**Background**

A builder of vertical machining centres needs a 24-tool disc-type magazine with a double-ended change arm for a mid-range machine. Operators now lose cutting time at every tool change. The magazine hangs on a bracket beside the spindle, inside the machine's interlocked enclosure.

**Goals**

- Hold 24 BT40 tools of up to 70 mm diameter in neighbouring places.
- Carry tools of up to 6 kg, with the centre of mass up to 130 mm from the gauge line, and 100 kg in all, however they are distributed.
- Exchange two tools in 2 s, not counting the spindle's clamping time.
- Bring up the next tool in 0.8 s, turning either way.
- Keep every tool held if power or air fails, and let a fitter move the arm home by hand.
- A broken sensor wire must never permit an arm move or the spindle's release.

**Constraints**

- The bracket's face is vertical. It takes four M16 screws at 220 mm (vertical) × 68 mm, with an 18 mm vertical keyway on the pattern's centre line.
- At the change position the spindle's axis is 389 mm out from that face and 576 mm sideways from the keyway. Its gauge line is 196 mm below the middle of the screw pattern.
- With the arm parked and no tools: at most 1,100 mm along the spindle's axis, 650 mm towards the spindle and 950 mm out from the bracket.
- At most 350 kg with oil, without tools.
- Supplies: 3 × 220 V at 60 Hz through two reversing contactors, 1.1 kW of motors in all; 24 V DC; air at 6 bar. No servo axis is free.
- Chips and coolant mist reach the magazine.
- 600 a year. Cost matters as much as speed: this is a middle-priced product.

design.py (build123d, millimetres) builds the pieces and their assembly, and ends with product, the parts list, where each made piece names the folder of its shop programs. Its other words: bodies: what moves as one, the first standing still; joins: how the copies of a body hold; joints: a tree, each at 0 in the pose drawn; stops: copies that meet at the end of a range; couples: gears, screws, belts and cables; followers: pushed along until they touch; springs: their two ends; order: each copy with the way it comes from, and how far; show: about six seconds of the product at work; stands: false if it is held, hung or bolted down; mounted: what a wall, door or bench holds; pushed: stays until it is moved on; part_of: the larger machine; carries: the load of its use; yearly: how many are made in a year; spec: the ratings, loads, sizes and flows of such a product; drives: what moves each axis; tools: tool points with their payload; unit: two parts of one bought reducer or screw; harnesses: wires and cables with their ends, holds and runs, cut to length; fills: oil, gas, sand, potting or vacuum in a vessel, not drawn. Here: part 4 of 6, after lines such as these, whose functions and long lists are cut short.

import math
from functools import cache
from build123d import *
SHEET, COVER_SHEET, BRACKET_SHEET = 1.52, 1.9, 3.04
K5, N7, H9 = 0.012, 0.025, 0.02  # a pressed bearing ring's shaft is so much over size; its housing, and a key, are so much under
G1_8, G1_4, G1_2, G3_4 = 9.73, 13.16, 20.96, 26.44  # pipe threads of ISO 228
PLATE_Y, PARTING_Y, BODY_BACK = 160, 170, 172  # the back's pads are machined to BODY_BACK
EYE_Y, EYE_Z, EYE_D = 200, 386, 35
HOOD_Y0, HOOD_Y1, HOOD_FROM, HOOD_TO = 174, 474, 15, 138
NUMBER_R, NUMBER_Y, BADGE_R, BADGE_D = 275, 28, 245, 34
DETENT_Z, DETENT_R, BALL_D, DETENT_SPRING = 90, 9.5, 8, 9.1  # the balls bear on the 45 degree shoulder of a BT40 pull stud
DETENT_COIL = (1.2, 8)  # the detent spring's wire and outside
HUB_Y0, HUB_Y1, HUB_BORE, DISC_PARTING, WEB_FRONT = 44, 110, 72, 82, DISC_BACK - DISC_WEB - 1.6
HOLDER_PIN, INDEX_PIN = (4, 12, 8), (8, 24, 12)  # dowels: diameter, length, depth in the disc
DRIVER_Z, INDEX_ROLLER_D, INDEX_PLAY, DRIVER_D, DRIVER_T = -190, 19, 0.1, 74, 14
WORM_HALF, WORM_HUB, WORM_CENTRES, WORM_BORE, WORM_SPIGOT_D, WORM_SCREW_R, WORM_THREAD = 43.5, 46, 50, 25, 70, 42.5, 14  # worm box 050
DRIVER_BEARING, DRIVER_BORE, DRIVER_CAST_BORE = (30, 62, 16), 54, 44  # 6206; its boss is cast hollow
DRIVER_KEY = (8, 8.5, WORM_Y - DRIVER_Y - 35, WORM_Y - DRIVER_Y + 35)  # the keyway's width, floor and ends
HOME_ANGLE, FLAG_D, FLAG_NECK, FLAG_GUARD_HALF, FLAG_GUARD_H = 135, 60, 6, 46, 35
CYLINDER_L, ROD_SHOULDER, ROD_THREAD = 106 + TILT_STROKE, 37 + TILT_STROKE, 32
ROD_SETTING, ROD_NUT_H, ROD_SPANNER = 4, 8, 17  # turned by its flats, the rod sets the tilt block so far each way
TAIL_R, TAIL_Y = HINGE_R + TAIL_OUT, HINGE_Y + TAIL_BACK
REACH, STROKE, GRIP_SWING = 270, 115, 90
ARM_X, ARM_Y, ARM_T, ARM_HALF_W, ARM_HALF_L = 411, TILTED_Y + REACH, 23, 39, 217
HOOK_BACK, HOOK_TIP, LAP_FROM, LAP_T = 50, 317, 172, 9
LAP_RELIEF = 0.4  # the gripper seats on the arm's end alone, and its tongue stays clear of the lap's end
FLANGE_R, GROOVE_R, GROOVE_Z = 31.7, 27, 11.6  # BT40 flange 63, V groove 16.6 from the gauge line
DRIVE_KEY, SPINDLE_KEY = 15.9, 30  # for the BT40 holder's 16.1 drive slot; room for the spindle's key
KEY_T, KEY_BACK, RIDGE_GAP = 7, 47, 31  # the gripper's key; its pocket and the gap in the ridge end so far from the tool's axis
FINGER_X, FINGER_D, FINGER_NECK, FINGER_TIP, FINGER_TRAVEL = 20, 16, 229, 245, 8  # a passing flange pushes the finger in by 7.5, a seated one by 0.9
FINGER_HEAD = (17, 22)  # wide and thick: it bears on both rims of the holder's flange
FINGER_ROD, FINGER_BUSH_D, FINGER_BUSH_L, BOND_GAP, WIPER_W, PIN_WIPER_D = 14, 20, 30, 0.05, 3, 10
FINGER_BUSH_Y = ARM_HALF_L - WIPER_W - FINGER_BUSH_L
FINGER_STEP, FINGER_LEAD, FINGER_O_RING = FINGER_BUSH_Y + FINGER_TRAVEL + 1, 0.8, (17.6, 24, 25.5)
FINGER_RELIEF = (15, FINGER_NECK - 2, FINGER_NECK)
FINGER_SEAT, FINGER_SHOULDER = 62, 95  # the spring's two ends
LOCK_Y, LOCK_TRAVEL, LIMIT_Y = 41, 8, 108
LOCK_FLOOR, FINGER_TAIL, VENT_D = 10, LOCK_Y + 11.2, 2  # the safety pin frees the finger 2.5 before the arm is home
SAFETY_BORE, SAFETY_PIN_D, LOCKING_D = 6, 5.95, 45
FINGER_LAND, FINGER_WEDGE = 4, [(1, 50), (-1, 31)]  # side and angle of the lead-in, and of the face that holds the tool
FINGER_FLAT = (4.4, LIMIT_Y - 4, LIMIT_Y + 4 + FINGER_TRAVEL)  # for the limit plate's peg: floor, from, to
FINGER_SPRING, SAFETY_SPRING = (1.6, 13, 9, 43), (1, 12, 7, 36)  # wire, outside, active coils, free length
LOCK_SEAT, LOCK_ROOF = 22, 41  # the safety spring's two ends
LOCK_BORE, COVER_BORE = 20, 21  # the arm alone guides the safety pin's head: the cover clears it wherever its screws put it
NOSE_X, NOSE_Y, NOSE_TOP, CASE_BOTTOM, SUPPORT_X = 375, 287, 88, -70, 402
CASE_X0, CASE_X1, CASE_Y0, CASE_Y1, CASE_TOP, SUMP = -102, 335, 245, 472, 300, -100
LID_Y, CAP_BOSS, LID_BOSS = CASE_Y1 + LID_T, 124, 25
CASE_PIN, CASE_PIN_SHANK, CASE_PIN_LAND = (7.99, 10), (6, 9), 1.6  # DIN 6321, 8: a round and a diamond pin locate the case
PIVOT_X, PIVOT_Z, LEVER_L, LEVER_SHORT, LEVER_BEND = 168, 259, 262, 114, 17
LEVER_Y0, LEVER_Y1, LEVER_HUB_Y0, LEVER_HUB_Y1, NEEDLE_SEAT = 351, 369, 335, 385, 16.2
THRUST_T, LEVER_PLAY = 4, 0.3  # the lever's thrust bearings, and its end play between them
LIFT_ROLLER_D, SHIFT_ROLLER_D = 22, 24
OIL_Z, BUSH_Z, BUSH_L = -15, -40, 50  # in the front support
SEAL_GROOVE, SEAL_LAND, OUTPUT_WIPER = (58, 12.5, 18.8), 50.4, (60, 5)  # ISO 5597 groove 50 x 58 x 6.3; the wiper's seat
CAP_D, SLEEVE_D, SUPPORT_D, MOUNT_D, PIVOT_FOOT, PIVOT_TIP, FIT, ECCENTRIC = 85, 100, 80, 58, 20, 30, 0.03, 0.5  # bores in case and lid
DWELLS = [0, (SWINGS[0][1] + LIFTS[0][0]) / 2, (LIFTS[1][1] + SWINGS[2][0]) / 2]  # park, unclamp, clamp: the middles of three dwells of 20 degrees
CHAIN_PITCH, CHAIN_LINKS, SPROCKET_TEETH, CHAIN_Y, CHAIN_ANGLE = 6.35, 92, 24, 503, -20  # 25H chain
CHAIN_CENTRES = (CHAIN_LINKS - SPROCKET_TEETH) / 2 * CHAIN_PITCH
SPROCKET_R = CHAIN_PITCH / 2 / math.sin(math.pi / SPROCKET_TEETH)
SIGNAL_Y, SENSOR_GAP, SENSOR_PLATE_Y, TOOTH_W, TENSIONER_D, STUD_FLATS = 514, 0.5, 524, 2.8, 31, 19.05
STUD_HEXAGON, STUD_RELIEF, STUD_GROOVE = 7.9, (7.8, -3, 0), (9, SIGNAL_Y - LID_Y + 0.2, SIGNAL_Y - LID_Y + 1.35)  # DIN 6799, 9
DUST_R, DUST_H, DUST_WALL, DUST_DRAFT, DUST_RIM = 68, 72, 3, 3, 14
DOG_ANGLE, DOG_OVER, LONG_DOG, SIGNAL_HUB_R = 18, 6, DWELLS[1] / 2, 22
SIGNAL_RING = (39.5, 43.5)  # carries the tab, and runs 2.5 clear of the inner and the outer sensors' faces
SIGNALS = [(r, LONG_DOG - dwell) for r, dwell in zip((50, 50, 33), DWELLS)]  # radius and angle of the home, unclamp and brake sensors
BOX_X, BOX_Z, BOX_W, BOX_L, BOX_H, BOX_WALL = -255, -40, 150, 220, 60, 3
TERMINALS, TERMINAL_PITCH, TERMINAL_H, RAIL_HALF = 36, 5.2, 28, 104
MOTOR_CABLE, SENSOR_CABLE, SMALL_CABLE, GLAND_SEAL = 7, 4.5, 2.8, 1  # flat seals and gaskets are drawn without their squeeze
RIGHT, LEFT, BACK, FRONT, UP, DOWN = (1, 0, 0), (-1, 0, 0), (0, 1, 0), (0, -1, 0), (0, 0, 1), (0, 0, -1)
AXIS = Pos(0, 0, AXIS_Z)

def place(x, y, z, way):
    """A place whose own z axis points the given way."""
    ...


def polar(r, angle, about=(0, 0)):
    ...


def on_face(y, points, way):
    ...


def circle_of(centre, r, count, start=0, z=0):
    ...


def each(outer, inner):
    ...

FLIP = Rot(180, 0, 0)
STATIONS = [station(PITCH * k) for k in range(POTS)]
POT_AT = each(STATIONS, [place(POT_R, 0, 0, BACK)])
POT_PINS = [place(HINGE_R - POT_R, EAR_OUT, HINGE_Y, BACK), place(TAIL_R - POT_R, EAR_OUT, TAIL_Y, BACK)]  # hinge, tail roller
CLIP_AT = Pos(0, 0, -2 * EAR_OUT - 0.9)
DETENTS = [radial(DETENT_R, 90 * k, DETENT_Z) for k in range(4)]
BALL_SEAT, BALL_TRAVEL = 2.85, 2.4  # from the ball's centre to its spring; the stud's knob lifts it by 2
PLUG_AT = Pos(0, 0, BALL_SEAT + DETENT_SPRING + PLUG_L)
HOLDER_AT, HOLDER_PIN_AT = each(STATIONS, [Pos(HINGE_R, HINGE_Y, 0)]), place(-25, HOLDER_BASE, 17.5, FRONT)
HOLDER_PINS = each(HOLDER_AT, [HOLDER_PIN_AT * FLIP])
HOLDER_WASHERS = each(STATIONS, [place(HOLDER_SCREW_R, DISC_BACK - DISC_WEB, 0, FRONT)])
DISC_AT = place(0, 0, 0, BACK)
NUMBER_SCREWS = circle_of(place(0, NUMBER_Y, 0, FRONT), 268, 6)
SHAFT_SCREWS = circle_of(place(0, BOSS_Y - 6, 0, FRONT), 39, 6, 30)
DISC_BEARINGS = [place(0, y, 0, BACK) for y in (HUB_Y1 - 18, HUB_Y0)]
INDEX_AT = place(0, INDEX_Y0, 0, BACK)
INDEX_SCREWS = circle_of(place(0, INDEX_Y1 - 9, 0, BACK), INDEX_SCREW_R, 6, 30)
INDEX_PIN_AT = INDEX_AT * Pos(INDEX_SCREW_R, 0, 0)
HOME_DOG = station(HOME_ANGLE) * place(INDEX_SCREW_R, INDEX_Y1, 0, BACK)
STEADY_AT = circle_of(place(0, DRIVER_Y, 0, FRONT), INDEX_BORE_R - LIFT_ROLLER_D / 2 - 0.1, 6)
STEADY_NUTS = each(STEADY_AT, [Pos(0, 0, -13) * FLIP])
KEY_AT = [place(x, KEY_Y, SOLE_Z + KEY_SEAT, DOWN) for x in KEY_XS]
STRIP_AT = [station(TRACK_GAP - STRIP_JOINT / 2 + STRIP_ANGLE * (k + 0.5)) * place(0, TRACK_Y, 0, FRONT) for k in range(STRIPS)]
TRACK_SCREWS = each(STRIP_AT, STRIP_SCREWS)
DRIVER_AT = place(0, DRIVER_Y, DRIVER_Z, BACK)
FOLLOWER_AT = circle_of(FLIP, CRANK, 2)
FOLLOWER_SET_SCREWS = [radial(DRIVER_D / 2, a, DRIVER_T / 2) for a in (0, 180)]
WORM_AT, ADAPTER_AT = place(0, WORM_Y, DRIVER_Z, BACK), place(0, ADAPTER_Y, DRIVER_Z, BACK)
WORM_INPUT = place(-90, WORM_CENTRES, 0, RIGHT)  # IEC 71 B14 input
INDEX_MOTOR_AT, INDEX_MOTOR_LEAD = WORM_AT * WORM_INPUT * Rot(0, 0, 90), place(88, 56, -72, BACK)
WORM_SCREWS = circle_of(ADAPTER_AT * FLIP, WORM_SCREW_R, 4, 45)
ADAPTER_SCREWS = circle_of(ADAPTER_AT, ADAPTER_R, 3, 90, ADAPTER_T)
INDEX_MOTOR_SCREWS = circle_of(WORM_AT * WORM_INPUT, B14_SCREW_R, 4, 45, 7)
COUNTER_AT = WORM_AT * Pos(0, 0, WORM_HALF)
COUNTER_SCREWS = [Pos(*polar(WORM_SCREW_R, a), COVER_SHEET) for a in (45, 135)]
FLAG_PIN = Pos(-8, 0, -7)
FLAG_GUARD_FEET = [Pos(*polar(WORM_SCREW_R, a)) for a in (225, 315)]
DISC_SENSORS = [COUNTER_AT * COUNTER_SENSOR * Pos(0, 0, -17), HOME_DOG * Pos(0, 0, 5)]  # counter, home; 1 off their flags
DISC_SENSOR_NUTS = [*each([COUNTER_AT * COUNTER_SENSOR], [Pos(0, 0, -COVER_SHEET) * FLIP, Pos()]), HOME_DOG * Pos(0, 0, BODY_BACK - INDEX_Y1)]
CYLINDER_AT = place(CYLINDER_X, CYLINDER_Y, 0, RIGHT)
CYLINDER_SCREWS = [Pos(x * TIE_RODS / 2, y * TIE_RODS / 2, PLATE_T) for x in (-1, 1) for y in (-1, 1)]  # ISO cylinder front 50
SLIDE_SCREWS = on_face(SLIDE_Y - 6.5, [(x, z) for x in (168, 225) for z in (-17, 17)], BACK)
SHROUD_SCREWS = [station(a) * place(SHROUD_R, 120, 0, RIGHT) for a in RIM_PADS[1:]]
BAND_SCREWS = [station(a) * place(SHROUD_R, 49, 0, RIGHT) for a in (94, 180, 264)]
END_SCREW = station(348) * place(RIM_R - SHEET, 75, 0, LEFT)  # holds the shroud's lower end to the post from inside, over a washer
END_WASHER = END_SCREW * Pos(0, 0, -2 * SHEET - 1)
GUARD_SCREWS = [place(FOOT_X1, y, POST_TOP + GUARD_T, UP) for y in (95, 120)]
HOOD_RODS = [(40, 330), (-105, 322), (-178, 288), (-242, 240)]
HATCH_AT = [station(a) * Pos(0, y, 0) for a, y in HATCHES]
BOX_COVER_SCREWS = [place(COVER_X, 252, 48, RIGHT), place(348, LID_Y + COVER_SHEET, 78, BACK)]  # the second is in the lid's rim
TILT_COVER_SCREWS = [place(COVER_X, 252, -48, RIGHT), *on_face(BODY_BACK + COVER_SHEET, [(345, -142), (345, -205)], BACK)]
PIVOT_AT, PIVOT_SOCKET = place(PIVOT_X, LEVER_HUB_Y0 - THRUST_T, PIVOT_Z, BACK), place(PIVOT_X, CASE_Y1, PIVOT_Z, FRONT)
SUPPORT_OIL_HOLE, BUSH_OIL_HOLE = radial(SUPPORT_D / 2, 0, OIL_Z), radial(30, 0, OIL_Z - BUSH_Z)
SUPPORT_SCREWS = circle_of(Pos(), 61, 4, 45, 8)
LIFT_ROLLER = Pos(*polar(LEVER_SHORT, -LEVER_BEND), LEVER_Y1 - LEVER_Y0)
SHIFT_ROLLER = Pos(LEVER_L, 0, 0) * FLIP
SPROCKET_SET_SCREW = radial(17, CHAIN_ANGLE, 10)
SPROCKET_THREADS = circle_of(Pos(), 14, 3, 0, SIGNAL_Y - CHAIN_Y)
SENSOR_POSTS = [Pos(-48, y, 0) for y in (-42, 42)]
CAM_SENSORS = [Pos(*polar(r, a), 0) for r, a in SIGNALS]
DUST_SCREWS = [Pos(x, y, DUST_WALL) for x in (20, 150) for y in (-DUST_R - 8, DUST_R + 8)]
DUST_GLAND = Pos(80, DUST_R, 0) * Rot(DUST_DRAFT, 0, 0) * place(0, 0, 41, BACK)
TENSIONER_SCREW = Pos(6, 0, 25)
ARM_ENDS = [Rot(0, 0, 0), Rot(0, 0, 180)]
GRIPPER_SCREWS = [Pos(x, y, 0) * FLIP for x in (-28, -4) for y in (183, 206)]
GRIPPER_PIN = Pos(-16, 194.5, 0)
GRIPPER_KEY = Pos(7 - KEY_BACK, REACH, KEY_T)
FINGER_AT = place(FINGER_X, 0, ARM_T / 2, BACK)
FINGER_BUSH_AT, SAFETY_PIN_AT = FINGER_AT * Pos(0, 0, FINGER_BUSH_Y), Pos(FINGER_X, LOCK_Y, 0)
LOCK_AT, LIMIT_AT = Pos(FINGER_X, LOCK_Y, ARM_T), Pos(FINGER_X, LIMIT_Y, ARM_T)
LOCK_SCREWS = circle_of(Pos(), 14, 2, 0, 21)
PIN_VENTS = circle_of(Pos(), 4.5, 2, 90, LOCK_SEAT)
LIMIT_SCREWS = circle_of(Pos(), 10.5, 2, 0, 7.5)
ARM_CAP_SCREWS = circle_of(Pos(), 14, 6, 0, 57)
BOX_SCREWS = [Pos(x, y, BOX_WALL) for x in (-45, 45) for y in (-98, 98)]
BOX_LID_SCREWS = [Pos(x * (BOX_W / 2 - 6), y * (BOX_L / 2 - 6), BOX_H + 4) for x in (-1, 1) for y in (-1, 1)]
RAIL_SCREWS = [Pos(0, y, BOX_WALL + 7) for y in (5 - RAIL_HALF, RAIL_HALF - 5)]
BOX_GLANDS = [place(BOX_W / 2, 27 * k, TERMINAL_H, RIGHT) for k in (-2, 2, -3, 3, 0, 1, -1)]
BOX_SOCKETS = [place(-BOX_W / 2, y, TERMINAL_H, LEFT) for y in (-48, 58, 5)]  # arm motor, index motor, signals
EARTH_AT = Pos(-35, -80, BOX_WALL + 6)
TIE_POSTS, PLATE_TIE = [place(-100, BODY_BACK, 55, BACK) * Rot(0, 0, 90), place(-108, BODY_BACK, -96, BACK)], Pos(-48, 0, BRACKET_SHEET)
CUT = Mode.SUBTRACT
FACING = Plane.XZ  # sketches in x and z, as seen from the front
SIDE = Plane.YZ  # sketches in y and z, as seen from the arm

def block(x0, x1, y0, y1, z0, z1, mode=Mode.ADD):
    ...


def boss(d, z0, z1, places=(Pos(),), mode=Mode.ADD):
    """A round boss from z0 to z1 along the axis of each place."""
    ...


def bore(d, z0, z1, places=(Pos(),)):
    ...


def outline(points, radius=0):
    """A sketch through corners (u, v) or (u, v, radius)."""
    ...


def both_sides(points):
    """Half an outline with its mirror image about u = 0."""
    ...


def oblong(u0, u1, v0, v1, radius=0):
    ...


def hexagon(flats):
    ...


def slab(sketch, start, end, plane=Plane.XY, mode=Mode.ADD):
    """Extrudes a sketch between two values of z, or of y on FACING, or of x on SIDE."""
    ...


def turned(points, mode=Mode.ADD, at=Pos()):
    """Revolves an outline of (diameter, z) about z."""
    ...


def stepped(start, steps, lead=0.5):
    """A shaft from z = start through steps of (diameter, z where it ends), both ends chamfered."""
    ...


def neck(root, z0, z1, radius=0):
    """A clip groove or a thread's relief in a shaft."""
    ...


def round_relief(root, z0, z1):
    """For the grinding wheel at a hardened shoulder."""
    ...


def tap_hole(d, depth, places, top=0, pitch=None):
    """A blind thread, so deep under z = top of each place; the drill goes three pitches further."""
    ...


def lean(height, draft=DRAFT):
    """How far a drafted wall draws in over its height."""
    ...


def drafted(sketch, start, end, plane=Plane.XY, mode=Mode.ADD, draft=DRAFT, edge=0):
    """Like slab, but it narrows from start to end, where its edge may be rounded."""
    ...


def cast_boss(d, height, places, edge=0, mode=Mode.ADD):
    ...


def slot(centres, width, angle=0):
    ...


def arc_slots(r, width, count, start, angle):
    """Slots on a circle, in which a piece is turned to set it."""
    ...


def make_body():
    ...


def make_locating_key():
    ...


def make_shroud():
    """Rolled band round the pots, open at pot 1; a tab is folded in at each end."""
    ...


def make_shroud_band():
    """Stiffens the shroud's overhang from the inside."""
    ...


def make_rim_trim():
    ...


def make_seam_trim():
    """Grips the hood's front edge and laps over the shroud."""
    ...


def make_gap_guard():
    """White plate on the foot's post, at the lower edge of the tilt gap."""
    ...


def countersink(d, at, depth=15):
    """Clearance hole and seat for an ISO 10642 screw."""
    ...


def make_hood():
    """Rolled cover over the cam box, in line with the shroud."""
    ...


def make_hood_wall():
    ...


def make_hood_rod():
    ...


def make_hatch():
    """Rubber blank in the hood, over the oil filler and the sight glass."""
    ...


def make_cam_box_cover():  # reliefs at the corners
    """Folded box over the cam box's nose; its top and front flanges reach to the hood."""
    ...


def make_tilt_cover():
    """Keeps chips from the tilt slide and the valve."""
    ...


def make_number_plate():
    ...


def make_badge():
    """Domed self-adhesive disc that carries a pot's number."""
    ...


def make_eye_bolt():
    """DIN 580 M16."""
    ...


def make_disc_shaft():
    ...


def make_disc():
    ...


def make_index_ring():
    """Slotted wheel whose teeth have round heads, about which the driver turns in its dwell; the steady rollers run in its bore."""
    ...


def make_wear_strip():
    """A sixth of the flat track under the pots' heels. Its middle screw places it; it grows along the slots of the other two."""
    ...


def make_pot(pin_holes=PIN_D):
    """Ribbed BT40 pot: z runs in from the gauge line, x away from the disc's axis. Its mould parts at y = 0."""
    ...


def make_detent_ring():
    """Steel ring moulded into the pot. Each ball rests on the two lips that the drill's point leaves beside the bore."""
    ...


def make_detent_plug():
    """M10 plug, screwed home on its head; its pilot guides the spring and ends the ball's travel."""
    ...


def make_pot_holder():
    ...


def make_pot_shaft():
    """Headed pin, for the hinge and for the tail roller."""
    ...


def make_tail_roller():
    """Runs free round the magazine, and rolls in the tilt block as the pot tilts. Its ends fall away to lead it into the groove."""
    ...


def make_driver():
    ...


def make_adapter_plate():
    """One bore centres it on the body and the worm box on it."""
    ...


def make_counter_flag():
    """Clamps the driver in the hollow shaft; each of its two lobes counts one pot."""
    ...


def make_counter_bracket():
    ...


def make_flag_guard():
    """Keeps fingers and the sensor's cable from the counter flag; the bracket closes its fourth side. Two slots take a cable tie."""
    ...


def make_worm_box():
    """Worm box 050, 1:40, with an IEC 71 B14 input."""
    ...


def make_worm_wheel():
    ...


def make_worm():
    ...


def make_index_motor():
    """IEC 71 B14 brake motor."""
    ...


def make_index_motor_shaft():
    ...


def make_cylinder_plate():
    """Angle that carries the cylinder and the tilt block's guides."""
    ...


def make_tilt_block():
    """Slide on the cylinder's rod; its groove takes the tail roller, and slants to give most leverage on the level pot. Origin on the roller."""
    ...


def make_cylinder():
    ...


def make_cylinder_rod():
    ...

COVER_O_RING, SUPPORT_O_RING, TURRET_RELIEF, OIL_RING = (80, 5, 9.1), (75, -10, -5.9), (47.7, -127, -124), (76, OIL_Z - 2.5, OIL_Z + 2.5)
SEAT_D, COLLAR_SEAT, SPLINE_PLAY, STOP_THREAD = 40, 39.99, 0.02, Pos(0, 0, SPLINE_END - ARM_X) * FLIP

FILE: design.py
def make_front_support():
    """Guides the output shaft; its face presses the arm's safety pins."""
    face, (wiper, depth) = SUPPORT_X - NOSE_X, OUTPUT_WIPER
    with BuildPart() as support:
        turned([(60, -40), (78, -40), (79.97, -39), (79.97, 0), (140, 0), (140, 17, 2), (106, 17), (106, face, 1.5), (wiper, face),
                (wiper, face - depth), (SEAL_LAND, face - depth), (SEAL_LAND, 10), (60, 10)])
        bore(*SEAL_GROOVE)
        neck(*SUPPORT_O_RING)
        neck(*OIL_RING)
        bore(4, -15, 0, [SUPPORT_OIL_HOLE])
        bore(9, -9, 0, SUPPORT_SCREWS)
        bore(14.5, 0, 10, SUPPORT_SCREWS)
    return support.part


BUSH_GROOVE = (52, OIL_Z - BUSH_Z - 2.5, OIL_Z - BUSH_Z + 2.5)


def make_front_bush():
    with BuildPart() as bush:
        stepped(0, [(60.07, BUSH_L)], 1)
        bore(50.06, 0, BUSH_L)  # closes to 50 as it is pressed in
        bore(*BUSH_GROOVE)
        bore(4, -8, 1, [BUSH_OIL_HOLE])
    return bush.part


LEVER_T, LEVER_WEB, LEVER_STOCK, LEVER_HUB = LEVER_Y1 - LEVER_Y0, 14, 3, (LEVER_Y1 - LEVER_HUB_Y1, LEVER_Y1 - LEVER_HUB_Y0)
LEVER_PADS = [(54, Pos(), *LEVER_HUB), (30, Pos(*polar(LEVER_SHORT, -LEVER_BEND)), 0, LEVER_T), (22, Pos(LEVER_L, 0), 0, LEVER_T)]  # faced from, to
LEVER_BORE = 42 - N7  # seat for two HK3516


def lift_lever_casting():
    knee, parting = LIFT_ROLLER.position, LEVER_T / 2
    plan = outline([(0, -24), (knee.X, knee.Y - 19, 60), (LEVER_L + 15, -12, 12), (LEVER_L + 15, 15, 12), (knee.X, 10, 200), (0, 24)])
    with BuildPart() as lever:
        for side, up in ((-1, FLIP), (1, Pos())):
            with BuildPart():
                slab(plan, parting - LEVER_WEB / 2, parting + LEVER_WEB / 2)
                for d, at, _, _ in LEVER_PADS:
                    cast_boss(d - 1, 4, [at * Pos(0, 0, parting) * up * Pos(0, 0, LEVER_WEB / 2)])
                drafted(plan, parting, parting + side * LEVER_WEB, mode=Mode.INTERSECT, draft=3)
        for d, at, z0, z1 in LEVER_PADS:
            z0, z1 = z0 - LEVER_STOCK, z1 + LEVER_STOCK
            turned([(0, z0), (d - 2 * lean(z0 - parting), z0), (d, parting), (d - 2 * lean(z1 - parting), z1), (0, z1)], at=at)
        turned([(0, -30), (33, -30), (30, parting), (33, 48), (0, 48)], CUT)
    return lever.part


def make_lift_lever():
    """x runs from the pivot to the roller in the shift collar."""
    with BuildPart() as lever:
        add(lift_lever_casting())
        for d, at, z0, z1 in LEVER_PADS:
            bore(d + 1, z0 - LEVER_STOCK, z0, [at])
            bore(d + 1, z1, z1 + LEVER_STOCK, [at])
        bore(LEVER_BORE, -50, 50)
        bore(10, -LEVER_T, 0, [LIFT_ROLLER, SHIFT_ROLLER])
    return lever.part


PIVOT_RACE = 34.99  # for two HK3516
PIVOT_COLLAR, PIVOT_NECK = (y - PIVOT_AT.position.Y for y in (LEVER_HUB_Y1 + LEVER_PLAY + THRUST_T, CASE_Y1))
PIVOT_RELIEFS = [(PIVOT_FOOT - 1, -2, 0), (PIVOT_RACE - 1, PIVOT_COLLAR - 2, PIVOT_COLLAR), (PIVOT_TIP - 1, PIVOT_NECK, PIVOT_NECK + 2)]


def make_lever_pivot():
    """z runs along +y from the case's boss."""
    back = PIVOT_COLLAR + 10
    with BuildPart() as pivot:
        stepped(-28, [(PIVOT_FOOT - FIT, 0), (PIVOT_RACE, PIVOT_COLLAR), (50, back), (38, PIVOT_NECK), (PIVOT_TIP - FIT, PIVOT_NECK + 7.5)], 1)
        fillet(pivot.edges().filter_by_position(Axis.Z, back - 1, back + 1).sort_by(SortBy.LENGTH)[0], 3)
        for relief in PIVOT_RELIEFS:
            round_relief(*relief)
    return pivot.part

def sprocket_teeth():
    """24 teeth for 25H chain, about z = 0, thinned toward their tips."""
    tip, half = 2 * SPROCKET_R + 3.2, TOOTH_W / 2
    turned([(0, -half), (tip - 6, -half), (tip, 0.7 - half), (tip, half - 0.7), (tip - 6, half), (0, half)])
    gap = outline([(-1.72 / math.sin(math.radians(25)), 0, 1.72), (2, -2.83), (2, 2.83)])
    with BuildSketch(mode=Mode.PRIVATE) as gaps:
        with PolarLocations(SPROCKET_R, SPROCKET_TEETH):
            add(gap)
    slab(gaps.sketch, -half, half, mode=CUT)


def make_cam_sprocket():
    with BuildPart() as sprocket:
        sprocket_teeth()
        stepped(-6, [(36, 16)])
        bore(20, -6, 16)
        bore(6, -10, 2, [SPROCKET_SET_SCREW])
    return sprocket.part


def make_signal_sprocket():
    top = SIGNAL_Y - CHAIN_Y
    with BuildPart() as sprocket:
        sprocket_teeth()
        stepped(-11, [(38, top)])
        bore(16, -11, top)
        tap_hole(4, 9, SPROCKET_THREADS)
    return sprocket.part


def make_chain():  # 92 links of 25H as one closed piece
    straight = (CHAIN_LINKS - SPROCKET_TEETH) // 2
    rollers = [(CHAIN_PITCH * k, side * SPROCKET_R) for k in range(1, straight) for side in (-1, 1)]
    rollers += [polar(SPROCKET_R, start + 360 / SPROCKET_TEETH * k, (x, 0)) for x, start in ((0, 90), (CHAIN_CENTRES, -90))
                for k in range(SPROCKET_TEETH // 2 + 1)]
    with BuildPart() as chain:
        with BuildSketch(Plane.XY.offset(1.6), Plane.XY.offset(-3.6)):
            with Locations((CHAIN_CENTRES / 2, 0)):
                SlotCenterToCenter(CHAIN_CENTRES, 2 * SPROCKET_R + 5.8)
                SlotCenterToCenter(CHAIN_CENTRES, 2 * SPROCKET_R - 5.8, mode=CUT)
        extrude(amount=2)
        boss(3.3, -1.6, 1.6, [Pos(x, y, 0) for x, y in rollers])
    return chain.part


def make_signal_stud():
    with BuildPart() as stud:
        stepped(-14, [(10, 0), (11.96, SIGNAL_Y - LID_Y + 4)], 1)
        slab(hexagon(STUD_FLATS), 0, STUD_HEXAGON)
        neck(*STUD_RELIEF)
        neck(*STUD_GROOVE)
    return stud.part


def make_chain_tensioner():
    """Eccentric inside the chain's slack strand: turned about its screw, it takes up the play."""
    with BuildPart() as tensioner:
        stepped(0, [(TENSIONER_D, TENSIONER_SCREW.position.Z)])
        bore(6.6, -TENSIONER_SCREW.position.Z, 0, [TENSIONER_SCREW])
    return tensioner.part


def make_signal_plate():
    """A dog for each of the cams' three dwells, and a tab on the ring that joins them. The plate is timed by turning it in its slots."""
    (outer, _), (_, unclamp), (_, brake) = SIGNALS
    ring, end = sum(SIGNAL_RING) / 2, outer + DOG_OVER
    dogs = [(brake + DWELLS[0], 15, ring), (brake + DWELLS[1], 15, ring), (brake + DWELLS[2], 15, end), (unclamp + DWELLS[2], ring, end)]
    with BuildPart() as plate:
        with BuildSketch():
            Circle(SIGNAL_RING[1])
            Circle(SIGNAL_RING[0], mode=CUT)
            Circle(SIGNAL_HUB_R)
            for angle, foot, tip in dogs:
                root, half = lean(foot, DOG_ANGLE / 2), lean(tip, DOG_ANGLE / 2)
                add(Rot(0, 0, angle) * outline([(foot, -root), (tip, -half, 2), (tip, half, 2), (foot, root)]))
            Circle(9.7, mode=CUT)
            add(arc_slots(14, 4.4, 3, 0, 360 / SPROCKET_TEETH), mode=CUT)
        extrude(amount=COVER_SHEET)
    return plate.part


def make_sensor_plate():
    with BuildPart() as plate:
        slab(outline([(-57, -52), (25, -52), (50, -36), (50, 36), (25, 52), (-57, 52)], 8), 0, BRACKET_SHEET)
        bore(5.5, 0, 4, SENSOR_POSTS)
        bore(4, -BRACKET_SHEET, 0, [PLATE_TIE])
        bore(8.5, -50, 50, CAM_SENSORS)  # sensor bracket M8
    return plate.part


def dust_dome(wall, rim, floor=0):
    """The dust cover's shape as a solid on its brim: the outside at wall = DUST_WALL, the inside at 0."""
    foot, top = DUST_R - DUST_WALL + wall, DUST_H - DUST_WALL + wall
    half = [(rim, floor), (rim, wall), (foot - lean(wall, DUST_DRAFT), wall, 5 - wall), (foot - lean(top, DUST_DRAFT), top, 9 + wall)]
    with BuildPart() as dome:
        slab(outline(both_sides(half)), 0, CHAIN_CENTRES, SIDE)
        for x, angle in ((0, 90), (CHAIN_CENTRES, -90)):
            revolve(Pos(x, 0, 0) * Rot(0, 0, angle) * (FACING * outline([*half, (0, top), (0, floor)])), Axis((x, 0, 0), UP), 180)
    return dome.part


def make_dust_cover():
    """Formed ABS cover over chain, signal plate and sensors."""
    with BuildPart() as cover:
        add(dust_dome(DUST_WALL, DUST_R + DUST_RIM))
        add(dust_dome(0, DUST_R + 2 * DUST_RIM, -1), mode=CUT)
        bore(5.5, -DUST_WALL, 0, DUST_SCREWS)
        bore(16.5, -DUST_WALL - 1, 1, [DUST_GLAND])
    return cover.part


# ---------------------------------------------------------------- arm: z along the shaft from the arm's back, y along the arm
def make_arm():
    with BuildPart() as arm:
        slab(oblong(-ARM_HALF_W, ARM_HALF_W, -ARM_HALF_L, ARM_HALF_L), 0, ARM_T)
        chamfer(arm.edges().filter_by(Axis.Y), 1)
        bore(SEAT_D, 0, ARM_T)
        bore(LOCKING_D, 5, ARM_T)  # for two locking rings 40 x 45
        for end in ARM_ENDS:
            slab(end * oblong(-50, 8, LAP_FROM, 230, 6.5), 0, LAP_T, mode=CUT)
            slab(end * oblong(-32, 0, 56, 160, 5), ARM_T - 5, ARM_T, mode=CUT)
        fingers = each(ARM_ENDS, [FINGER_AT])
        bore(8.2, LOCK_Y, FINGER_SEAT, fingers)
        bore(FINGER_ROD + 0.5, FINGER_SEAT, ARM_HALF_L, fingers)
        bore(FINGER_BUSH_D, FINGER_BUSH_Y, ARM_HALF_L, fingers)
        bore(SAFETY_BORE, 0, ARM_T, each(ARM_ENDS, [SAFETY_PIN_AT]))
        bore(PIN_WIPER_D, 0, WIPER_W, each(ARM_ENDS, [SAFETY_PIN_AT]))
        bore(LOCK_BORE, LOCK_FLOOR - ARM_T, 0, each(ARM_ENDS, [LOCK_AT]))
        bore(8, -10, 0, each(ARM_ENDS, [LIMIT_AT]))
        tap_hole(4, 10, each(ARM_ENDS, each([LOCK_AT], LOCK_SCREWS)), -21)
        tap_hole(4, 10, each(ARM_ENDS, each([LIMIT_AT], LIMIT_SCREWS)), -7.5)
        bore(8, -ARM_T, 0, each(ARM_ENDS, GRIPPER_SCREWS))
        bore(8, 0, ARM_T, each(ARM_ENDS, [GRIPPER_PIN]))
    return arm.part


def gripper_outline():  # inside corners rounded
    jaw = REACH - FLANGE_R  # the short jaw stays inside the arc on which the flange comes in
    tongue = LAP_FROM + LAP_RELIEF
    return outline([(-ARM_HALF_W, ARM_HALF_L, 7), (-ARM_HALF_W, tongue), (8, tongue, 7), (8, ARM_HALF_L + 3, 7), (11, ARM_HALF_L + 6),
                    (11, jaw - 2, 3), (-2, jaw + 0.3, 7), (-2, HOOK_TIP, 3), (-33, HOOK_TIP, 3), (-HOOK_BACK, 299, 3), (-HOOK_BACK, 230, 3)])


def key_pocket(back):
    return oblong(-back, -GROOVE_R + 8, REACH - DRIVE_KEY / 2, REACH + DRIVE_KEY / 2, 4)


def make_gripper():
    """Hook with the ridge that enters a BT40 holder's V groove."""
    ridge = (FLANGE_R - GROOVE_R) * math.tan(math.radians(30))
    with BuildPart() as gripper:
        slab(gripper_outline(), 0, ARM_T)
        block(-HOOK_BACK, 20, LAP_FROM, ARM_HALF_L, LAP_T, ARM_T, CUT)
        turned([(0, 0), (2 * FLANGE_R + 2, 0), (2 * FLANGE_R, 1), (2 * FLANGE_R, GROOVE_Z - 2.2 - ridge), (2 * GROOVE_R, GROOVE_Z - 2.2),
                (2 * GROOVE_R, GROOVE_Z + 2.2),
                (2 * FLANGE_R, GROOVE_Z + 2.2 + ridge), (2 * FLANGE_R, ARM_T - 4), (2 * FLANGE_R + 8, ARM_T), (0, ARM_T)], CUT, Pos(0, REACH, 0))
        block(-60, 0, REACH - SPINDLE_KEY / 2, REACH + SPINDLE_KEY / 2, 0, KEY_T, CUT)
        slab(key_pocket(KEY_BACK), KEY_T, 2 * KEY_T, mode=CUT)
        slab(key_pocket(RIDGE_GAP), KEY_T, ARM_T, mode=CUT)
        bore(5, 0, ARM_T, [GRIPPER_KEY])
        bore(8, 0, LAP_T, [GRIPPER_PIN])
        for screw in GRIPPER_SCREWS:
            countersink(8, screw, LAP_T)
    return gripper.part


def make_gripper_key():
    """Enters the holder's 16.1 drive slot on the arm's arc, and so tapers."""
    with BuildPart() as key:
        slab(Rot(0, 0, -90) * outline(both_sides([(DRIVE_KEY / 2, -7, 4), (DRIVE_KEY / 2, 10), (6.8, 17, 1)])), 0, KEY_T)
        countersink(5, FLIP)
    return key.part


def make_finger():
    """Sprung plunger that closes behind the holder's flange and presses it into the gripper. z runs along the arm from its middle."""
    wide, thick = (size / 2 for size in FINGER_HEAD)
    with BuildPart() as finger:
        stepped(FINGER_TAIL, [(8, FINGER_SHOULDER), (FINGER_ROD, FINGER_STEP), (FINGER_D - 0.04, FINGER_NECK + 1)])
        chamfer(finger.edges().filter_by_position(Axis.Z, FINGER_STEP, FINGER_STEP).sort_by(SortBy.LENGTH)[-1], FINGER_LEAD)  # passes the O-ring
        round_relief(*FINGER_RELIEF)
        slab(oblong(-wide, wide, -thick, thick, 3), FINGER_NECK, FINGER_TIP)
        for side, angle in FINGER_WEDGE:
            x, z = polar(12, -angle, (FINGER_LAND / 2, FINGER_TIP))
            slab(outline([(side * FINGER_LAND / 2, FINGER_TIP), (side * x, FINGER_TIP), (side * x, z)]), -thick, thick, FACING, CUT)
        block(-10, 10, -10, -FINGER_FLAT[0], *FINGER_FLAT[1:], CUT)
    return finger.part


def make_finger_bush():
    """Slid in with retaining compound, which leaves the arm's thin walls unstressed and keeps coolant out of the seat."""
    with BuildPart() as bush:
        stepped(0, [(FINGER_BUSH_D - BOND_GAP, FINGER_BUSH_L)])
        bore(FINGER_D, 0, FINGER_BUSH_L)
        bore(*FINGER_O_RING)
    return bush.part


def make_limit_plate():
    """Its peg ends the finger's travel and keeps it from turning; grease goes in through it."""
    with BuildPart() as plate:
        stepped(-7, [(7.97, 0), (32, 12)])
        tap_hole(6, 5.5, [Pos(0, 0, 12)])
        bore(2.5, -7, 12)
        bore(4.5, -8, 0, LIMIT_SCREWS)
        bore(8, 0, 5, LIMIT_SCREWS)
    return plate.part


def make_safety_pin():
    """Away from the cam box's nose its head drops behind the finger. Air and grease pass through two holes in the head."""
    tip, head, top = SUPPORT_X - ARM_X, LOCK_FLOOR + LOCK_TRAVEL, LOCK_SEAT + 7
    with BuildPart() as pin:
        turned([(0, tip), (SAFETY_PIN_D, tip, 2), (SAFETY_PIN_D, head), (LOCK_BORE - 0.1, head, 0.5), (LOCK_BORE - 0.1, top, 0.5), (13, top),
                (13, LOCK_SEAT), (0, LOCK_SEAT)])
        bore(VENT_D, head - LOCK_SEAT, 0, PIN_VENTS)
    return pin.part


def make_spring(wire, outside, fitted):
    return make_ring(outside - 2 * wire, outside, fitted)


def make_finger_spring():
    return make_spring(*FINGER_SPRING[:2], FINGER_SHOULDER - FINGER_SEAT)


def make_safety_spring():
    return make_spring(*SAFETY_SPRING[:2], LOCK_ROOF - LOCK_SEAT)


def make_spring_cover():
    with BuildPart() as cover:
        stepped(0, [(36, 21)], 1)
        bore(COVER_BORE, 0, LOCK_ROOF - ARM_T)
        bore(VENT_D, 0, 21)  # lets surplus grease out
        bore(4.5, -21, 0, LOCK_SCREWS)
    return cover.part


def make_arm_cap():
    """Six screws draw it onto the locking rings."""
    with BuildPart() as cap:
        turned([(40.1, 21), (44.9, 21), (44.9, 40), (43, 43), (43, 63, 2), (0, 63), (0, 42), (40.1, 42)])
        bore(5.5, -16, 0, ARM_CAP_SCREWS)
        bore(9.5, 0, 7, ARM_CAP_SCREWS)
    return cap.part


# ---------------------------------------------------------------- terminal box
def make_terminal_box():
    x, y = BOX_W / 2, BOX_L / 2
    with BuildPart() as box:
        slab(oblong(-x, x, -y, y, 6), 0, BOX_H)
        slab(oblong(BOX_WALL - x, x - BOX_WALL, BOX_WALL - y, y - BOX_WALL, 3), BOX_WALL, BOX_H, mode=CUT)
        boss(10, -BOX_H - 3, -4, BOX_LID_SCREWS)
        boss(12, -8, -1, RAIL_SCREWS)
        boss(12, -7, 0, [EARTH_AT])
        bore(4, -8, 0, [EARTH_AT])
        bore(4, -18, 0, BOX_LID_SCREWS)
        bore(4, -9, 0, RAIL_SCREWS)
        bore(5.5, -BOX_WALL, 0, BOX_SCREWS)
        bore(16.2, -4, 0, BOX_GLANDS)
        bore(20.2, -4, 0, BOX_SOCKETS)
    return box.part


def make_terminal_lid():
    x, y = BOX_W / 2, BOX_L / 2
    with BuildPart() as lid:
        slab(oblong(-x, x, -y, y, 6), BOX_H + 1, BOX_H + 4)
        chamfer(lid.edges().group_by(Axis.Z)[-1], 1)
        bore(4.5, -4, 0, BOX_LID_SCREWS)
    return lid.part


GASKET_EDGES = [[(x * (BOX_W / 2 - inset), y * (BOX_L / 2 - inset), radius) for x, y in ((-1, -1), (1, -1), (1, 1), (-1, 1))]
                for inset, radius in ((0, 6), (5, 18))]


def make_terminal_gasket():
    with BuildPart() as gasket:
        slab(outline(GASKET_EDGES[0]), BOX_H, BOX_H + 1)
        slab(outline(GASKET_EDGES[1]), BOX_H, BOX_H + 1, mode=CUT)
        bore(4.5, -5, 0, BOX_LID_SCREWS)
    return gasket.part


def make_terminal_strip():
    """Terminals on a DIN rail 35 x 7.5, which joins the three earth terminals by their feet."""
    # The jumper combs that join the 24 V and the 0 V terminals are not drawn
    half = TERMINALS * TERMINAL_PITCH / 2
    with BuildPart() as strip:
        slab(outline([(-13.5, 0), (13.5, 0), (13.5, 6.5), (17.5, 6.5), (17.5, 7.5), (12.5, 7.5), (12.5, 1), (-12.5, 1), (-12.5, 7.5), (-17.5, 7.5),
                      (-17.5, 6.5), (-13.5, 6.5)]), -RAIL_HALF, RAIL_HALF, FACING)
        slab(outline([(-18, 7.5), (18, 7.5), (18, 28), (10, 36), (-10, 36), (-18, 28)]), -half, half, FACING)
        with Locations(*[(0, TERMINAL_PITCH * k - half, 0) for k in range(1, TERMINALS)]):
            block(-20, 20, -0.2, 0.2, 30, 40, CUT)
        bore(4.5, -20, 0, RAIL_SCREWS)
    return strip.part


def make_socket(pins):
    """M23 panel inlet with an M20 thread, for the machining centre's cables."""
    with BuildPart() as socket:
        stepped(-10, [(20, 0), (23, 22)])
        slab(hexagon(25), 0, 5)
        bore(18, 8, 22)
        boss(1.5, 8, 18, circle_of(Pos(), 6, pins))
    return socket.part


def make_tie_mount():
    """Screw-on saddle for a cable tie; the cable runs along x."""
    with BuildPart() as mount:
        slab(oblong(-11, 11, -8, 8, 3), 0, 9)
        block(-3, 3, -9, 9, 2, 10, CUT)
        bore(9, 2, 9)
        bore(4.5, 0, 2)
    return mount.part


def make_gland(cable, count=1):
    """Its sealing insert has a hole for each cable."""
    with BuildPart() as gland:
        turned([(0, -8), (16, -8), (16, GLAND_SEAL), (15.2, GLAND_SEAL), (15.2, 5.5), (21.2, 5.5), (21.2, 19), (15.2, 25), (0, 25)])
        slab(hexagon(19), GLAND_SEAL, 4.5)
        bore(cable, -8, 25, circle_of(Pos(), 0.75 * cable * (count > 1), count))
        bore(11, -8, 10)
    return gland.part


# ---------------------------------------------------------------- standard parts
CAP_HEADS = {4: (7, 3), 5: (8.5, 4), 6: (10, 5), 8: (13, 6), 12: (18, 10)}  # head, key
BUTTON_HEADS = {4: (7.6, 2.5), 5: (9.5, 3), 6: (10.5, 4), 8: (14, 5)}


def make_cap_screw(d, length):
    head, key = CAP_HEADS[d]
    with BuildPart() as screw:
        stepped(-length, [(d, 0), (head, d)])
        slab(hexagon(key), 0.45 * d, d, mode=CUT)
    return screw.part


def make_button_screw(d, length):
    head, key = BUTTON_HEADS[d]
    with BuildPart() as screw:
        with BuildSketch(FACING):
            with BuildLine():
                Polyline((0.4 * d, 0.55 * d), (0, 0.55 * d), (0, -length), (d / 2 - 0.5, -length), (d / 2, 0.5 - length), (d / 2, 0), (head / 2, 0),
                         (head / 2, 0.08 * d))
                RadiusArc((0.4 * d, 0.55 * d), (head / 2, 0.08 * d), 0.9 * d)
            make_face()
        revolve(axis=Axis.Z)
        slab(hexagon(key), 0.2 * d, d, mode=CUT)
    return screw.part


def make_sunk_screw(d, length):
    with BuildPart() as screw:
        turned([(0, 0), (2.24 * d, 0), (d, -0.62 * d), (d, 0.5 - length), (d - 1, -length), (0, -length)])
        slab(hexagon({5: 3, 6: 4, 8: 5}[d]), -0.44 * d, 0, mode=CUT)
    return screw.part


def make_spacer(flats, length, stud, hole):
    """Hexagon spacer with a stud at one end and a thread in the other."""
    with BuildPart() as spacer:
        slab(hexagon(flats), 0, length)
        stepped(-stud - 2, [(stud, 1)])
        bore(hole, length - 12, length)
    return spacer.part


def make_set_screw(d, length):
    with BuildPart() as screw:
        stepped(-length, [(d, 0)])
        slab(hexagon(d / 2), -0.39 * d, 0, mode=CUT)
    return screw.part


def make_nut(d, flats, height):
    with BuildPart() as nut:
        slab(hexagon(flats), 0, height)
        turned([(d, 0), (flats, 0), (1.2 * flats, 0.06 * flats), (1.2 * flats, height - 0.06 * flats), (flats, height), (d, height)], Mode.INTERSECT)
    return nut.part


def make_lock_nut(d, outside, width):
    with BuildPart() as nut:
        turned([(d, 0), (outside - 8, 0), (outside, 2.5), (outside, width), (d, width)])
        with PolarLocations(outside / 2, 4):
            Box(5, 6, 3 * width, mode=CUT)
    return nut.part


def make_tab_washer():
    """MB8: the inner tab lies in the shaft's slot, and an outer one is bent into a slot of the nut."""
    with BuildPart() as washer:
        boss(50, 0, 1.25)
        with PolarLocations(0, 13):
            block(24, 29, -2.5, 2.5, 0, 1.25)
        bore(40.1, 0, 1.25)
        block(17.7, 21, -2.9, 2.9, 0, 1.25)
    return washer.part


def make_ring(inside, outside, width):
    """Washers, spacers, seals, bearing rings, and coil springs at their fitted length."""
    with BuildPart() as ring:
        boss(outside, 0, width)
        bore(inside, 0, width)
    return ring.part


def make_disc_spacer():
    with BuildPart() as spacer:
        stepped(0, [(50, HUB_Y1 - HUB_Y0 - 36)])
        bore(40.2, 0, HUB_Y1)
    return spacer.part


def make_bearing(inside, outside, width):
    """Inner and outer ring."""
    race = inside + 0.32 * (outside - inside)
    return make_ring(inside, race, width), make_ring(race + 0.1, outside, width)


def make_cam_follower(d, width, stud, length):
    """Stud-type needle roller; z = 0 is the face that it is mounted on."""
    with BuildPart() as follower:
        stepped(-length, [(stud, 0), (d - 5, 1), (d, 1 + width)])
        slab(hexagon(4), width - 3, width + 1, mode=CUT)
    return follower.part


def make_e_clip(groove, outside, thickness):
    with BuildPart() as clip:
        boss(outside, 0, thickness)
        bore(groove, 0, thickness)
        slab(outline([(0, -0.4 * groove), (outside, -0.5 * groove), (outside, 0.5 * groove), (0, 0.4 * groove)]), 0, thickness, mode=CUT)
    return clip.part


def make_key(width, height, length):
    """DIN 6885 A, lying along z with its underside on x = 0."""
    with BuildPart() as key:
        slab(slot(length - width, width - H9, 90), 0, height, SIDE)
    return key.part


def make_dowel(d, length):
    with BuildPart() as pin:
        stepped(0, [(d, length)])
    return pin.part


def make_locating_pin(diamond=False):
    """DIN 6321, form B, or form C: flattened to two lands, so that it gives along x."""
    (d, height), (shank, length) = CASE_PIN, CASE_PIN_SHANK
    with BuildPart() as pin:
        turned([(0, 0), (d, 0), (d, height - 4), (d - 2 * lean(4, 15), height), (0, height)])
        if diamond:
            slab(outline(both_sides([(CASE_PIN_LAND / 2, -d / 2), (d / 2 - 0.6, 0), (CASE_PIN_LAND / 2, d / 2)])), 0, height, mode=Mode.INTERSECT)
        turned([(0, -length), (shank - 1, -length), (shank + K5, 1 - length), (shank + K5, 0), (0, 0)])
    return pin.part


def make_ball():
    with BuildPart() as ball:
        Sphere(BALL_D / 2)
    return ball.part


def make_o_ring(inside, cord):
    with BuildPart() as ring:
        Torus((inside + cord) / 2, cord / 2)
    return ring.part


def make_rod_seal():
    """U ring 50 x 58, its lips toward -z."""
    with BuildPart() as seal:
        turned([(49.1, 0), (51.5, 0), (54, 3), (56.5, 0), (58.8, 0), (57.9, 5.7), (50.1, 5.7)])
    return seal.part


def make_wiper(rod, outside, width=WIPER_W):
    """Pressed-in rod wiper, its lip toward +z."""
    with BuildPart() as wiper:
        turned([(rod + 1, 0), (outside + 0.1, 0), (outside + 0.1, width - 0.8), (rod + 1.6, width - 0.8), (rod + 0.8, width),
                (rod - 0.2, width), (rod - 0.2, width - 0.8)])
    return wiper.part


def make_plug(d, length, flats, height):
    with BuildPart() as plug:
        stepped(-length, [(d, 1)])
        slab(hexagon(flats), 0, height)
    return plug.part


def make_nose_plug():
    """DIN 910 G1/8, with its sealing ring."""
    with BuildPart() as plug:
        stepped(-7, [(G1_8, 0), (14, 4)])
        slab(hexagon(10), 4, 10)
    return plug.part


def make_oil_plug():
    """DIN 908 G1/2."""
    with BuildPart() as plug:
        stepped(-10, [(G1_2, 0), (26, 4)])
        slab(hexagon(10), -3, 4, mode=CUT)
    return plug.part


def make_breather():
    with BuildPart() as breather:
        stepped(-9, [(G1_4, 0), (11, 10), (18, 17)])
        slab(hexagon(17), 0, 5)
        bore(5, -9, 9)
        bore(2.5, -8, 8, [place(0, 0, 7.5, RIGHT)])
    return breather.part


def make_sight_glass():
    with BuildPart() as glass:
        stepped(-9, [(G3_4, 1)])
        slab(hexagon(32), 0, 8)
        bore(22, 6, 8)
    return glass.part


def make_grease_nipple():
    with BuildPart() as nipple:
        turned([(0, -5), (6, -5), (6, 0), (4, 0), (4, 6), (5.5, 7.5), (3, 10), (0, 10)])
        slab(hexagon(7), 0, 3)
    return nipple.part


def make_sensor(d, length):
    """Inductive sensor, its face on z = 0."""
    with BuildPart() as sensor:
        stepped(0, [(d, length - 5), (d - 2, length)])
    return sensor.part


# ---------------------------------------------------------------- assembly
def placed(piece, places):
    return [AXIS * p * piece for p in places]


if __name__ == "__main__":
    assembly = Compound(children=[
        # Body and skin
        AXIS * make_body(),  # Body-1
        *placed(make_locating_key(), KEY_AT),  # Locating key
        *placed(make_cap_screw(6, 16), each(KEY_AT, [Pos(0, 0, 4.5)])),  # Key screw
        AXIS * Pos(0, EYE_Y, EYE_Z) * Rot(0, 0, 40) * make_eye_bolt(),  # Eye bolt-1
        AXIS * make_shroud(),  # Shroud-1
        AXIS * make_shroud_band(),  # Shroud band-1
        *placed(make_button_screw(5, 10), BAND_SCREWS),  # Band screw
        *placed(make_nut(5, 8, 4.7), each(BAND_SCREWS, [Pos(0, 0, -2 * SHEET) * FLIP])),  # Band nut
        *placed(make_button_screw(5, 10), SHROUD_SCREWS),  # Shroud screw
        AXIS * END_WASHER * make_ring(5.3, 10, 1),  # Shroud end washer-1
        AXIS * END_SCREW * make_plug(5, 12, 8, 3.5),  # Shroud end screw-1
        AXIS * make_rim_trim(),  # Rim trim-1
        AXIS * make_seam_trim(),  # Seam trim-1
        AXIS * make_gap_guard(),  # Gap guard-1
        *placed(make_sunk_screw(5, 12), GUARD_SCREWS),  # Guard screw
        AXIS * make_hood(),  # Hood-1
        AXIS * make_hood_wall(),  # Hood wall-1
        *placed(make_hood_rod(), on_face(BODY_BACK, HOOD_RODS, BACK)),  # Hood rod
        *placed(make_button_screw(6, 12), on_face(HOOD_Y1, HOOD_RODS, BACK)),  # Hood screw
        *placed(make_hatch(), HATCH_AT),  # Hatch
        AXIS * make_cam_box_cover(),  # Cam box cover-1
        *placed(make_button_screw(5, 8), BOX_COVER_SCREWS),  # Box cover screw
        AXIS * make_tilt_cover(),  # Tilt cover-1
        *placed(make_button_screw(5, 10), TILT_COVER_SCREWS),  # Tilt cover screw
        # Disc
        AXIS * DISC_AT * make_disc_shaft(),  # Disc shaft-1
        *placed(make_cap_screw(8, 20), SHAFT_SCREWS),  # Shaft screw
        *placed(make_bearing(40, 80, 18)[0], DISC_BEARINGS),  # Disc bearing inner
        *placed(make_bearing(40, 80, 18)[1], DISC_BEARINGS),  # Disc bearing outer
        AXIS * place(0, HUB_Y0 + 18, 0, BACK) * make_disc_spacer(),  # Disc spacer-1
        AXIS * place(0, HUB_Y0, 0, FRONT) * make_tab_washer(),  # Disc washer-1
        AXIS * place(0, HUB_Y0 - 1.25, 0, FRONT) * make_lock_nut(40, 58, 9),  # Disc nut-1
        AXIS * DISC_AT * make_disc(),  # Disc-1
        AXIS * INDEX_AT * make_index_ring(),  # Index ring-1
        *placed(make_cap_screw(8, 25), INDEX_SCREWS),  # Index ring screw
        AXIS * INDEX_PIN_AT * Pos(0, 0, -INDEX_PIN[2]) * make_dowel(*INDEX_PIN[:2]),  # Index ring pin-1
        AXIS * HOME_DOG * make_plug(6, 10, 10, 4),  # Home dog-1
        AXIS * place(0, NUMBER_Y, 0, BACK) * make_number_plate(),  # Number plate-1
        *placed(make_button_screw(4, 10), NUMBER_SCREWS),  # Number plate screw
        *placed(make_badge(), each(STATIONS, [place(BADGE_R, NUMBER_Y, 0, FRONT)])),  # Badge
        *placed(make_cam_follower(LIFT_ROLLER_D, 12, 10, 23), STEADY_AT),  # Steady roller
        *placed(make_nut(10, 16, 8.4), STEADY_NUTS),  # Steady roller nut
        *placed(make_wear_strip(), STRIP_AT),  # Wear strip
        *placed(make_cap_screw(6, 16), TRACK_SCREWS),  # Wear strip screw
        # Pots
        *placed(make_pot_holder(), HOLDER_AT),  # Pot holder
        *placed(make_dowel(*HOLDER_PIN[:2]), each(HOLDER_PINS, [Pos(0, 0, -HOLDER_PIN[2])])),  # Holder pin
        *placed(make_ring(8.4, 16, 1.6), HOLDER_WASHERS),  # Holder washer
        *placed(make_cap_screw(8, 30), each(HOLDER_WASHERS, [Pos(0, 0, 1.6)])),  # Holder screw
        *placed(make_pot(), POT_AT),  # Pot
        *placed(make_detent_ring(), each(POT_AT, [Pos(0, 0, DETENT_Z)])),  # Detent ring
        *placed(make_ball(), each(POT_AT, DETENTS)),  # Detent ball
        *placed(make_spring(*DETENT_COIL, DETENT_SPRING), each(POT_AT, each(DETENTS, [Pos(0, 0, BALL_SEAT)]))),  # Detent spring
        *placed(make_detent_plug(), each(POT_AT, each(DETENTS, [PLUG_AT]))),  # Detent plug
        *placed(make_pot_shaft(), each(POT_AT, POT_PINS)),  # Pot shaft
        *placed(make_e_clip(6, 12, 0.7), each(POT_AT, each(POT_PINS, [CLIP_AT]))),  # Pot shaft clip
        *placed(make_tail_roller(), each(STATIONS, [Pos(TAIL_R, TAIL_Y, 0)])),  # Tail roller
        # Index drive
        AXIS * place(0, PLATE_Y, DRIVER_Z, BACK) * make_bearing(*DRIVER_BEARING)[0],  # Driver bearing inner-1
        AXIS * place(0, PLATE_Y, DRIVER_Z, BACK) * make_bearing(*DRIVER_BEARING)[1],  # Driver bearing outer-1
        AXIS * DRIVER_AT * make_driver(),  # Driver-1
        *placed(make_cam_follower(INDEX_ROLLER_D, 11, 8, 13), each([DRIVER_AT], FOLLOWER_AT)),  # Driver follower
        *placed(make_set_screw(5, 8), each([DRIVER_AT], FOLLOWER_SET_SCREWS)),  # Follower set screw

        AXIS * WORM_AT * Pos(DRIVER_KEY[1], 0, 0) * make_key(8, 7, 70),  # Driver key-1
        AXIS * WORM_AT * make_worm_box(),  # Worm box-1
        AXIS * WORM_AT * make_worm_wheel(),  # Worm wheel-1
        AXIS * WORM_AT * WORM_INPUT * make_worm(),  # Worm-1
        AXIS * ADAPTER_AT * make_adapter_plate(),  # Adapter plate-1
        *placed(make_cap_screw(8, 20), WORM_SCREWS),  # Worm box screw
        *placed(make_cap_screw(8, 25), ADAPTER_SCREWS),  # Adapter screw
        AXIS * INDEX_MOTOR_AT * make_index_motor(),  # Index motor-1
        AXIS * WORM_AT * WORM_INPUT * make_index_motor_shaft(),  # Index motor shaft-1
        *placed(make_plug(6, 16, 10, 4), INDEX_MOTOR_SCREWS),  # Index motor screw
        AXIS * WORM_AT * Pos(0, 0, WORM_HUB) * make_counter_flag(),  # Counter flag-1
        AXIS * WORM_AT * Pos(0, 0, WORM_HUB) * FLAG_PIN * make_ring(1.8, 3, 12),  # Counter flag pin-1
        AXIS * WORM_AT * Pos(0, 0, WORM_HUB + 20) * make_ring(6.5, 10.8, 1.8),  # Counter flag washer-1
        AXIS * WORM_AT * Pos(0, 0, WORM_HUB + 21.8) * make_cap_screw(6, 35),  # Counter flag screw-1
        AXIS * COUNTER_AT * make_counter_bracket(),  # Counter bracket-1
        *placed(make_cap_screw(8, 12), each([COUNTER_AT], COUNTER_SCREWS)),  # Counter bracket screw
        AXIS * COUNTER_AT * make_flag_guard(),  # Flag guard-1
        *placed(make_ring(8.4, 13, FLAG_GUARD_H), each([COUNTER_AT], FLAG_GUARD_FEET)),  # Flag guard spacer
        *placed(make_button_screw(8, 50), each([COUNTER_AT * Pos(0, 0, FLAG_GUARD_H + COVER_SHEET)], FLAG_GUARD_FEET)),  # Flag guard screw
        *placed(make_sensor(12, 50), DISC_SENSORS),  # Disc sensor
        *placed(make_nut(12, 18, 6), DISC_SENSOR_NUTS),  # Disc sensor nut
        # Tilt drive
        AXIS * make_cylinder_plate(),  # Cylinder plate-1
        *placed(make_cap_screw(6, 16), SLIDE_SCREWS),  # Cylinder plate screw
        AXIS * CYLINDER_AT * make_cylinder(),  # Cylinder-1
        AXIS * CYLINDER_AT * make_cylinder_rod(),  # Cylinder rod-1
        *placed(make_cap_screw(8, 25), each([CYLINDER_AT], CYLINDER_SCREWS)),  # Cylinder screw
        AXIS * CYLINDER_AT * Pos(0, 0, ROD_SHOULDER + ROD_SETTING) * make_nut(16, 24, ROD_NUT_H),  # Rod nut-1
        AXIS * Pos(TAIL_R, TAIL_Y, 0) * make_tilt_block(),  # Tilt block-1
